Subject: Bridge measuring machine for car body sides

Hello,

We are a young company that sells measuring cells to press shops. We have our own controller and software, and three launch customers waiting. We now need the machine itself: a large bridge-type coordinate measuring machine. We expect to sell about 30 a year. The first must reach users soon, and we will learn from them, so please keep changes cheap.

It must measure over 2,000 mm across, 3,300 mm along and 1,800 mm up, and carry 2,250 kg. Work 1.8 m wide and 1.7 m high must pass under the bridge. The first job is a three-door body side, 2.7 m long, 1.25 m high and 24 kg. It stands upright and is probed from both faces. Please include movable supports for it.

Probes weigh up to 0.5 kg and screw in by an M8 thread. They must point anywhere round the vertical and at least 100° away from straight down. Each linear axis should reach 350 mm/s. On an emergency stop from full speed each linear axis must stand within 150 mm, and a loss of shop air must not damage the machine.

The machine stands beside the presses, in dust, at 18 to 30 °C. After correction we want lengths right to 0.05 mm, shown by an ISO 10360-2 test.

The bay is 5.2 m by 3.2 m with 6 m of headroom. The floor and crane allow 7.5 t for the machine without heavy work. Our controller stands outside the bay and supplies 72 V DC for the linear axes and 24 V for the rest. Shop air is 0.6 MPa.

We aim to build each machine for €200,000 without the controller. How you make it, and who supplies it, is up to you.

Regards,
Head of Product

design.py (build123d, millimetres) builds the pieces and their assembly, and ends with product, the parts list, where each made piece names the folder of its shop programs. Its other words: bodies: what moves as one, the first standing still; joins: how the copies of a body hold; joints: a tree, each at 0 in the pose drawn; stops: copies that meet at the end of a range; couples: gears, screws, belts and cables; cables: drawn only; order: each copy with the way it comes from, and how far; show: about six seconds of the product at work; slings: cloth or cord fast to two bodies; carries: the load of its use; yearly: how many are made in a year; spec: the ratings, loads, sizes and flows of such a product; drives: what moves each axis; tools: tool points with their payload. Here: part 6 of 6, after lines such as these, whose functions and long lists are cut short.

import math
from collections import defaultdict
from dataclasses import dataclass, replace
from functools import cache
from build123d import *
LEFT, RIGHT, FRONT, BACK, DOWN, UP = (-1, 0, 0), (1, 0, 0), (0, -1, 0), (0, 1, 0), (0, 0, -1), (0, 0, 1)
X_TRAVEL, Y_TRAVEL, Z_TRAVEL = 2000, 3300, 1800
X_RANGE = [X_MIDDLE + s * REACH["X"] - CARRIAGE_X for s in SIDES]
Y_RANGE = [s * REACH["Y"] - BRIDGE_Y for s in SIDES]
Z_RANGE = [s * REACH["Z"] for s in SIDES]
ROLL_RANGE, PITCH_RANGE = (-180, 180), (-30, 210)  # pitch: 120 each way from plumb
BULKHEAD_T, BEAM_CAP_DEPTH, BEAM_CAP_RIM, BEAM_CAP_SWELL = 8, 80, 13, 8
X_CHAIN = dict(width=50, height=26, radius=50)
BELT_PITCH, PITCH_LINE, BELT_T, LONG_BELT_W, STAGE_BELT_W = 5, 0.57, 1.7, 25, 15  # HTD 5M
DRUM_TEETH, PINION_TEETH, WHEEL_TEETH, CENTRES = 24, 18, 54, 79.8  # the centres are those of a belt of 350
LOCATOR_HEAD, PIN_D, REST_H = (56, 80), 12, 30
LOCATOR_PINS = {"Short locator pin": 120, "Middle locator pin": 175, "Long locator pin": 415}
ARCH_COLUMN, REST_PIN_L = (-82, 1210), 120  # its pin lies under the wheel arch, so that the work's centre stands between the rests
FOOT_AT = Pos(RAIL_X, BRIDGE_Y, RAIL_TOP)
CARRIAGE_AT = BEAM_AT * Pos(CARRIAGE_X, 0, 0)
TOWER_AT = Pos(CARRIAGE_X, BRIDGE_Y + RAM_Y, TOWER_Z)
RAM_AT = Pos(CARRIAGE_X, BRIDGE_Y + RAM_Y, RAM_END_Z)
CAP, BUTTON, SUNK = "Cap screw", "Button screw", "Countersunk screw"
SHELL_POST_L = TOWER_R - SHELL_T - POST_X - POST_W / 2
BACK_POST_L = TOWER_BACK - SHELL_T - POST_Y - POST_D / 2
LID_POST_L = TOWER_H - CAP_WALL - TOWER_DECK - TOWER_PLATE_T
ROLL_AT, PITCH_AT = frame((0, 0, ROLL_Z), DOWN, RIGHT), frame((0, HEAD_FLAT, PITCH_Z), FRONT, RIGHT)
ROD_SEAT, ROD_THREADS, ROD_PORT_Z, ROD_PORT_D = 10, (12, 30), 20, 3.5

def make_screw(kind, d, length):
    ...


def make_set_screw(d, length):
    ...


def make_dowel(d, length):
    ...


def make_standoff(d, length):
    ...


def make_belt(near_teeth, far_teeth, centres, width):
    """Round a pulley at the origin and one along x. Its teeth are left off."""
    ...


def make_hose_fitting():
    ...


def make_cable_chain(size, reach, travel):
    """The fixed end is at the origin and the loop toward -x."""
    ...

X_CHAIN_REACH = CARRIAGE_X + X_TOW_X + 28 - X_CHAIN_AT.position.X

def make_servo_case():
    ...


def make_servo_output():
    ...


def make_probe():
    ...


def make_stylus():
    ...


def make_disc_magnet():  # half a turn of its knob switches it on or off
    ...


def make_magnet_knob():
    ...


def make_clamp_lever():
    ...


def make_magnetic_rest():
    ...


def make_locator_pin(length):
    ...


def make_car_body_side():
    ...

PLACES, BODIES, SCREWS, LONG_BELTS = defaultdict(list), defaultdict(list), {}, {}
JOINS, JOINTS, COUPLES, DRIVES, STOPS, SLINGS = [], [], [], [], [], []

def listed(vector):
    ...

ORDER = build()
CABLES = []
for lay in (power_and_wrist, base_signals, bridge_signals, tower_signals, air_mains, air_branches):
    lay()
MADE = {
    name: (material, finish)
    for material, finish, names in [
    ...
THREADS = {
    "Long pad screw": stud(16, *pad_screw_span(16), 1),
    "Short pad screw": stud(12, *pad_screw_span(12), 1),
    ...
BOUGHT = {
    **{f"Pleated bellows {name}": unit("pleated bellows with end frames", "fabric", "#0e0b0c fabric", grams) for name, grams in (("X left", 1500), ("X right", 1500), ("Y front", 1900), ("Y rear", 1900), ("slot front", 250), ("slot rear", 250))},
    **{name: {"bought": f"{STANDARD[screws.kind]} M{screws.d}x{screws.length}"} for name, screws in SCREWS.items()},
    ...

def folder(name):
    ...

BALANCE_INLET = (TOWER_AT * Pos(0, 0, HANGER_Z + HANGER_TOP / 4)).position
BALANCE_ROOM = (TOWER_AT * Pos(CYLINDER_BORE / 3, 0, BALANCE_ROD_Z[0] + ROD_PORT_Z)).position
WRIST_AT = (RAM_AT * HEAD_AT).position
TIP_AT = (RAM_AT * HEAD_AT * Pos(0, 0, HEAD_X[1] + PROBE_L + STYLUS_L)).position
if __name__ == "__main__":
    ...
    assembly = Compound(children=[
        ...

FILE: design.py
        *[place * make_hose_fitting() for place in PLACES["Hose fitting"]],  # Hose fitting
        *[place * make_belt(DRUM_TEETH, DRUM_TEETH, LONG_BELTS["Z"], LONG_BELT_W) for place in PLACES["Z belt"]],  # Z belt
        *[place * make_standoff(5, SHELL_POST_L) for place in PLACES["Shell standoff"]],  # Shell standoff
        *[place * make_standoff(5, BACK_POST_L) for place in PLACES["Back standoff"]],  # Back standoff
        *[place * make_standoff(5, LID_POST_L) for place in PLACES["Lid standoff"]],  # Lid standoff
        *[place * make_belt(DRUM_TEETH, DRUM_TEETH, LONG_BELTS["X"], LONG_BELT_W) for place in PLACES["X belt"]],  # X belt
        *[place * make_cable_chain(X_CHAIN, X_CHAIN_REACH, X_TRAVEL) for place in PLACES["X cable chain"]],  # X cable chain
        *[place * make_servo_case() for place in PLACES["Servo case"]],  # Servo case
        *[place * make_servo_output() for place in PLACES["Servo output"]],  # Servo output
        *[place * make_probe() for place in PLACES["Probe"]],  # Probe
        *[place * make_stylus() for place in PLACES["Stylus"]],  # Stylus
        *[place * make_standoff(5, BEAM_CAP_SWELL) for place in PLACES["Cap standoff"]],  # Cap standoff
        *[place * make_disc_magnet() for place in PLACES["Disc magnet"]],  # Disc magnet
        *[place * make_magnet_knob() for place in PLACES["Magnet knob"]],  # Magnet knob
        *[place * make_clamp_lever() for place in PLACES["Clamp lever"]],  # Clamp lever
        *[place * make_magnetic_rest() for place in PLACES["Magnetic rest"]],  # Magnetic rest
        *[place * make_dowel(PIN_D, REST_PIN_L) for place in PLACES["Rest pin"]],  # Rest pin
        *[place * make_locator_pin(LOCATOR_PINS["Short locator pin"]) for place in PLACES["Short locator pin"]],  # Short locator pin
        *[place * make_set_screw(6, 16) for place in PLACES["Set screw M6x16"]],  # Set screw M6x16
        *[place * make_locator_pin(LOCATOR_PINS["Middle locator pin"]) for place in PLACES["Middle locator pin"]],  # Middle locator pin
        *[place * make_locator_pin(LOCATOR_PINS["Long locator pin"]) for place in PLACES["Long locator pin"]],  # Long locator pin
        *[place * make_car_body_side() for place in PLACES["Car body side"]],  # Car body side
        *[place * make_screw(BUTTON, 4, 10) for place in PLACES["Button screw M4x10"]],  # Button screw M4x10
        *[place * make_screw(BUTTON, 4, 20) for place in PLACES["Button screw M4x20"]],  # Button screw M4x20
        *[place * make_screw(BUTTON, 5, 8) for place in PLACES["Button screw M5x8"]],  # Button screw M5x8
        *[place * make_screw(BUTTON, 5, 10) for place in PLACES["Button screw M5x10"]],  # Button screw M5x10
        *[place * make_screw(BUTTON, 6, 12) for place in PLACES["Button screw M6x12"]],  # Button screw M6x12
        *[place * make_screw(CAP, 3, 6) for place in PLACES["Cap screw M3x6"]],  # Cap screw M3x6
        *[place * make_screw(CAP, 3, 12) for place in PLACES["Cap screw M3x12"]],  # Cap screw M3x12
        *[place * make_screw(CAP, 3, 20) for place in PLACES["Cap screw M3x20"]],  # Cap screw M3x20
        *[place * make_screw(CAP, 3, 25) for place in PLACES["Cap screw M3x25"]],  # Cap screw M3x25
        *[place * make_screw(CAP, 3, 30) for place in PLACES["Cap screw M3x30"]],  # Cap screw M3x30
        *[place * make_screw(CAP, 3, 35) for place in PLACES["Cap screw M3x35"]],  # Cap screw M3x35
        *[place * make_screw(CAP, 3, 40) for place in PLACES["Cap screw M3x40"]],  # Cap screw M3x40
        *[place * make_screw(CAP, 4, 6) for place in PLACES["Cap screw M4x6"]],  # Cap screw M4x6
        *[place * make_screw(CAP, 4, 8) for place in PLACES["Cap screw M4x8"]],  # Cap screw M4x8
        *[place * make_screw(CAP, 4, 10) for place in PLACES["Cap screw M4x10"]],  # Cap screw M4x10
        *[place * make_screw(CAP, 4, 20) for place in PLACES["Cap screw M4x20"]],  # Cap screw M4x20
        *[place * make_screw(CAP, 4, 25) for place in PLACES["Cap screw M4x25"]],  # Cap screw M4x25
        *[place * make_screw(CAP, 5, 8) for place in PLACES["Cap screw M5x8"]],  # Cap screw M5x8
        *[place * make_screw(CAP, 5, 10) for place in PLACES["Cap screw M5x10"]],  # Cap screw M5x10
        *[place * make_screw(CAP, 5, 12) for place in PLACES["Cap screw M5x12"]],  # Cap screw M5x12
        *[place * make_screw(CAP, 5, 16) for place in PLACES["Cap screw M5x16"]],  # Cap screw M5x16
        *[place * make_screw(CAP, 5, 20) for place in PLACES["Cap screw M5x20"]],  # Cap screw M5x20
        *[place * make_screw(CAP, 5, 25) for place in PLACES["Cap screw M5x25"]],  # Cap screw M5x25
        *[place * make_screw(CAP, 6, 12) for place in PLACES["Cap screw M6x12"]],  # Cap screw M6x12
        *[place * make_screw(CAP, 6, 16) for place in PLACES["Cap screw M6x16"]],  # Cap screw M6x16
        *[place * make_screw(CAP, 6, 25) for place in PLACES["Cap screw M6x25"]],  # Cap screw M6x25
        *[place * make_screw(CAP, 6, 60) for place in PLACES["Cap screw M6x60"]],  # Cap screw M6x60
        *[place * make_screw(CAP, 8, 20) for place in PLACES["Cap screw M8x20"]],  # Cap screw M8x20
        *[place * make_screw(CAP, 8, 30) for place in PLACES["Cap screw M8x30"]],  # Cap screw M8x30
        *[place * make_screw(CAP, 8, 35) for place in PLACES["Cap screw M8x35"]],  # Cap screw M8x35
        *[place * make_screw(CAP, 10, 35) for place in PLACES["Cap screw M10x35"]],  # Cap screw M10x35
        *[place * make_screw(CAP, 10, 40) for place in PLACES["Cap screw M10x40"]],  # Cap screw M10x40
        *[place * make_screw(CAP, 10, 70) for place in PLACES["Cap screw M10x70"]],  # Cap screw M10x70
        *[place * make_screw(CAP, 12, 40) for place in PLACES["Cap screw M12x40"]],  # Cap screw M12x40
        *[place * make_screw(CAP, 12, 60) for place in PLACES["Cap screw M12x60"]],  # Cap screw M12x60
        *[place * make_screw(CAP, 12, 100) for place in PLACES["Cap screw M12x100"]],  # Cap screw M12x100
        *[place * make_screw(SUNK, 5, 16) for place in PLACES["Countersunk screw M5x16"]],  # Countersunk screw M5x16
        *[place * make_screw(SUNK, 5, 20) for place in PLACES["Countersunk screw M5x20"]],  # Countersunk screw M5x20
        *[place * make_screw(SUNK, 8, 20) for place in PLACES["Countersunk screw M8x20"]],  # Countersunk screw M8x20
        *[place * make_screw(SUNK, 8, 25) for place in PLACES["Countersunk screw M8x25"]],  # Countersunk screw M8x25
    ])

product = {
    "name": "Moving-bridge coordinate measuring machine 20.33.18",
    "yearly": 30,
    "pieces": {
        **{name: {"folder": folder(name), "material": material, "finish": finish, **({"threads": THREADS[name]} if name in THREADS else {})} for name, (material, finish) in MADE.items()},
        **BOUGHT,
    },
    "bodies": dict(BODIES),
    "joins": JOINS,
    "joints": [
        {"name": "Y", "type": "slide", "on": "frame", "moves": "bridge", "at": listed(FOOT_AT.position), "axis": list(BACK), "range": Y_RANGE},
        {"name": "X", "type": "slide", "on": "bridge", "moves": "carriage", "at": listed(CARRIAGE_AT.position), "axis": list(RIGHT), "range": X_RANGE},
        {"name": "Z", "type": "slide", "on": "carriage", "moves": "ram", "at": listed(TOWER_AT.position), "axis": list(UP), "range": Z_RANGE},
        {"name": "roll", "type": "hinge", "on": "ram", "moves": "roll", "at": listed((RAM_AT * ROLL_AT).position), "axis": list(UP), "range": list(ROLL_RANGE)},
        {"name": "pitch", "type": "hinge", "on": "roll", "moves": "pitch", "at": listed(WRIST_AT), "axis": list(BACK), "range": list(PITCH_RANGE)},
        *JOINTS,
    ],
    "stops": STOPS,
    "couples": COUPLES,
    "drives": DRIVES,
    "slings": SLINGS,
    "tools": [{"on": "Stylus-1", "at": listed(TIP_AT), "payload_kg": 0.5}],
    "carries": [{"on": ["Left top plate-1", "Right top plate-1"], "newtons": 2250 * 9.81}],
    "spec": {
        "grams": 6200000,
        "volts": 72,
        "flows": [{"of": "air", "bar": 3.5, "in": listed(BALANCE_INLET), "out": listed(BALANCE_ROOM), "bore": ROD_PORT_D}],
    },
    "cables": CABLES,
    "order": ORDER,
    "show": [
        {"move": {"Y": 450, "Z": -200}, "seconds": 1},
        {"move": {"X": 97}, "seconds": 0.6},
        {"move": {"X": -250}, "seconds": 0.6},
        {"move": {"Z": 850, "pitch": 90}, "seconds": 1.4},
        {"move": {"X": 1000, "Y": -1430, "roll": 180}, "seconds": 2.2},
        {"move": {"Z": -300, "pitch": 0}, "seconds": 1.4},
        {"move": {"X": 643}, "seconds": 0.8},
        {"move": {"X": 1000}, "seconds": 0.6},
    ],
}
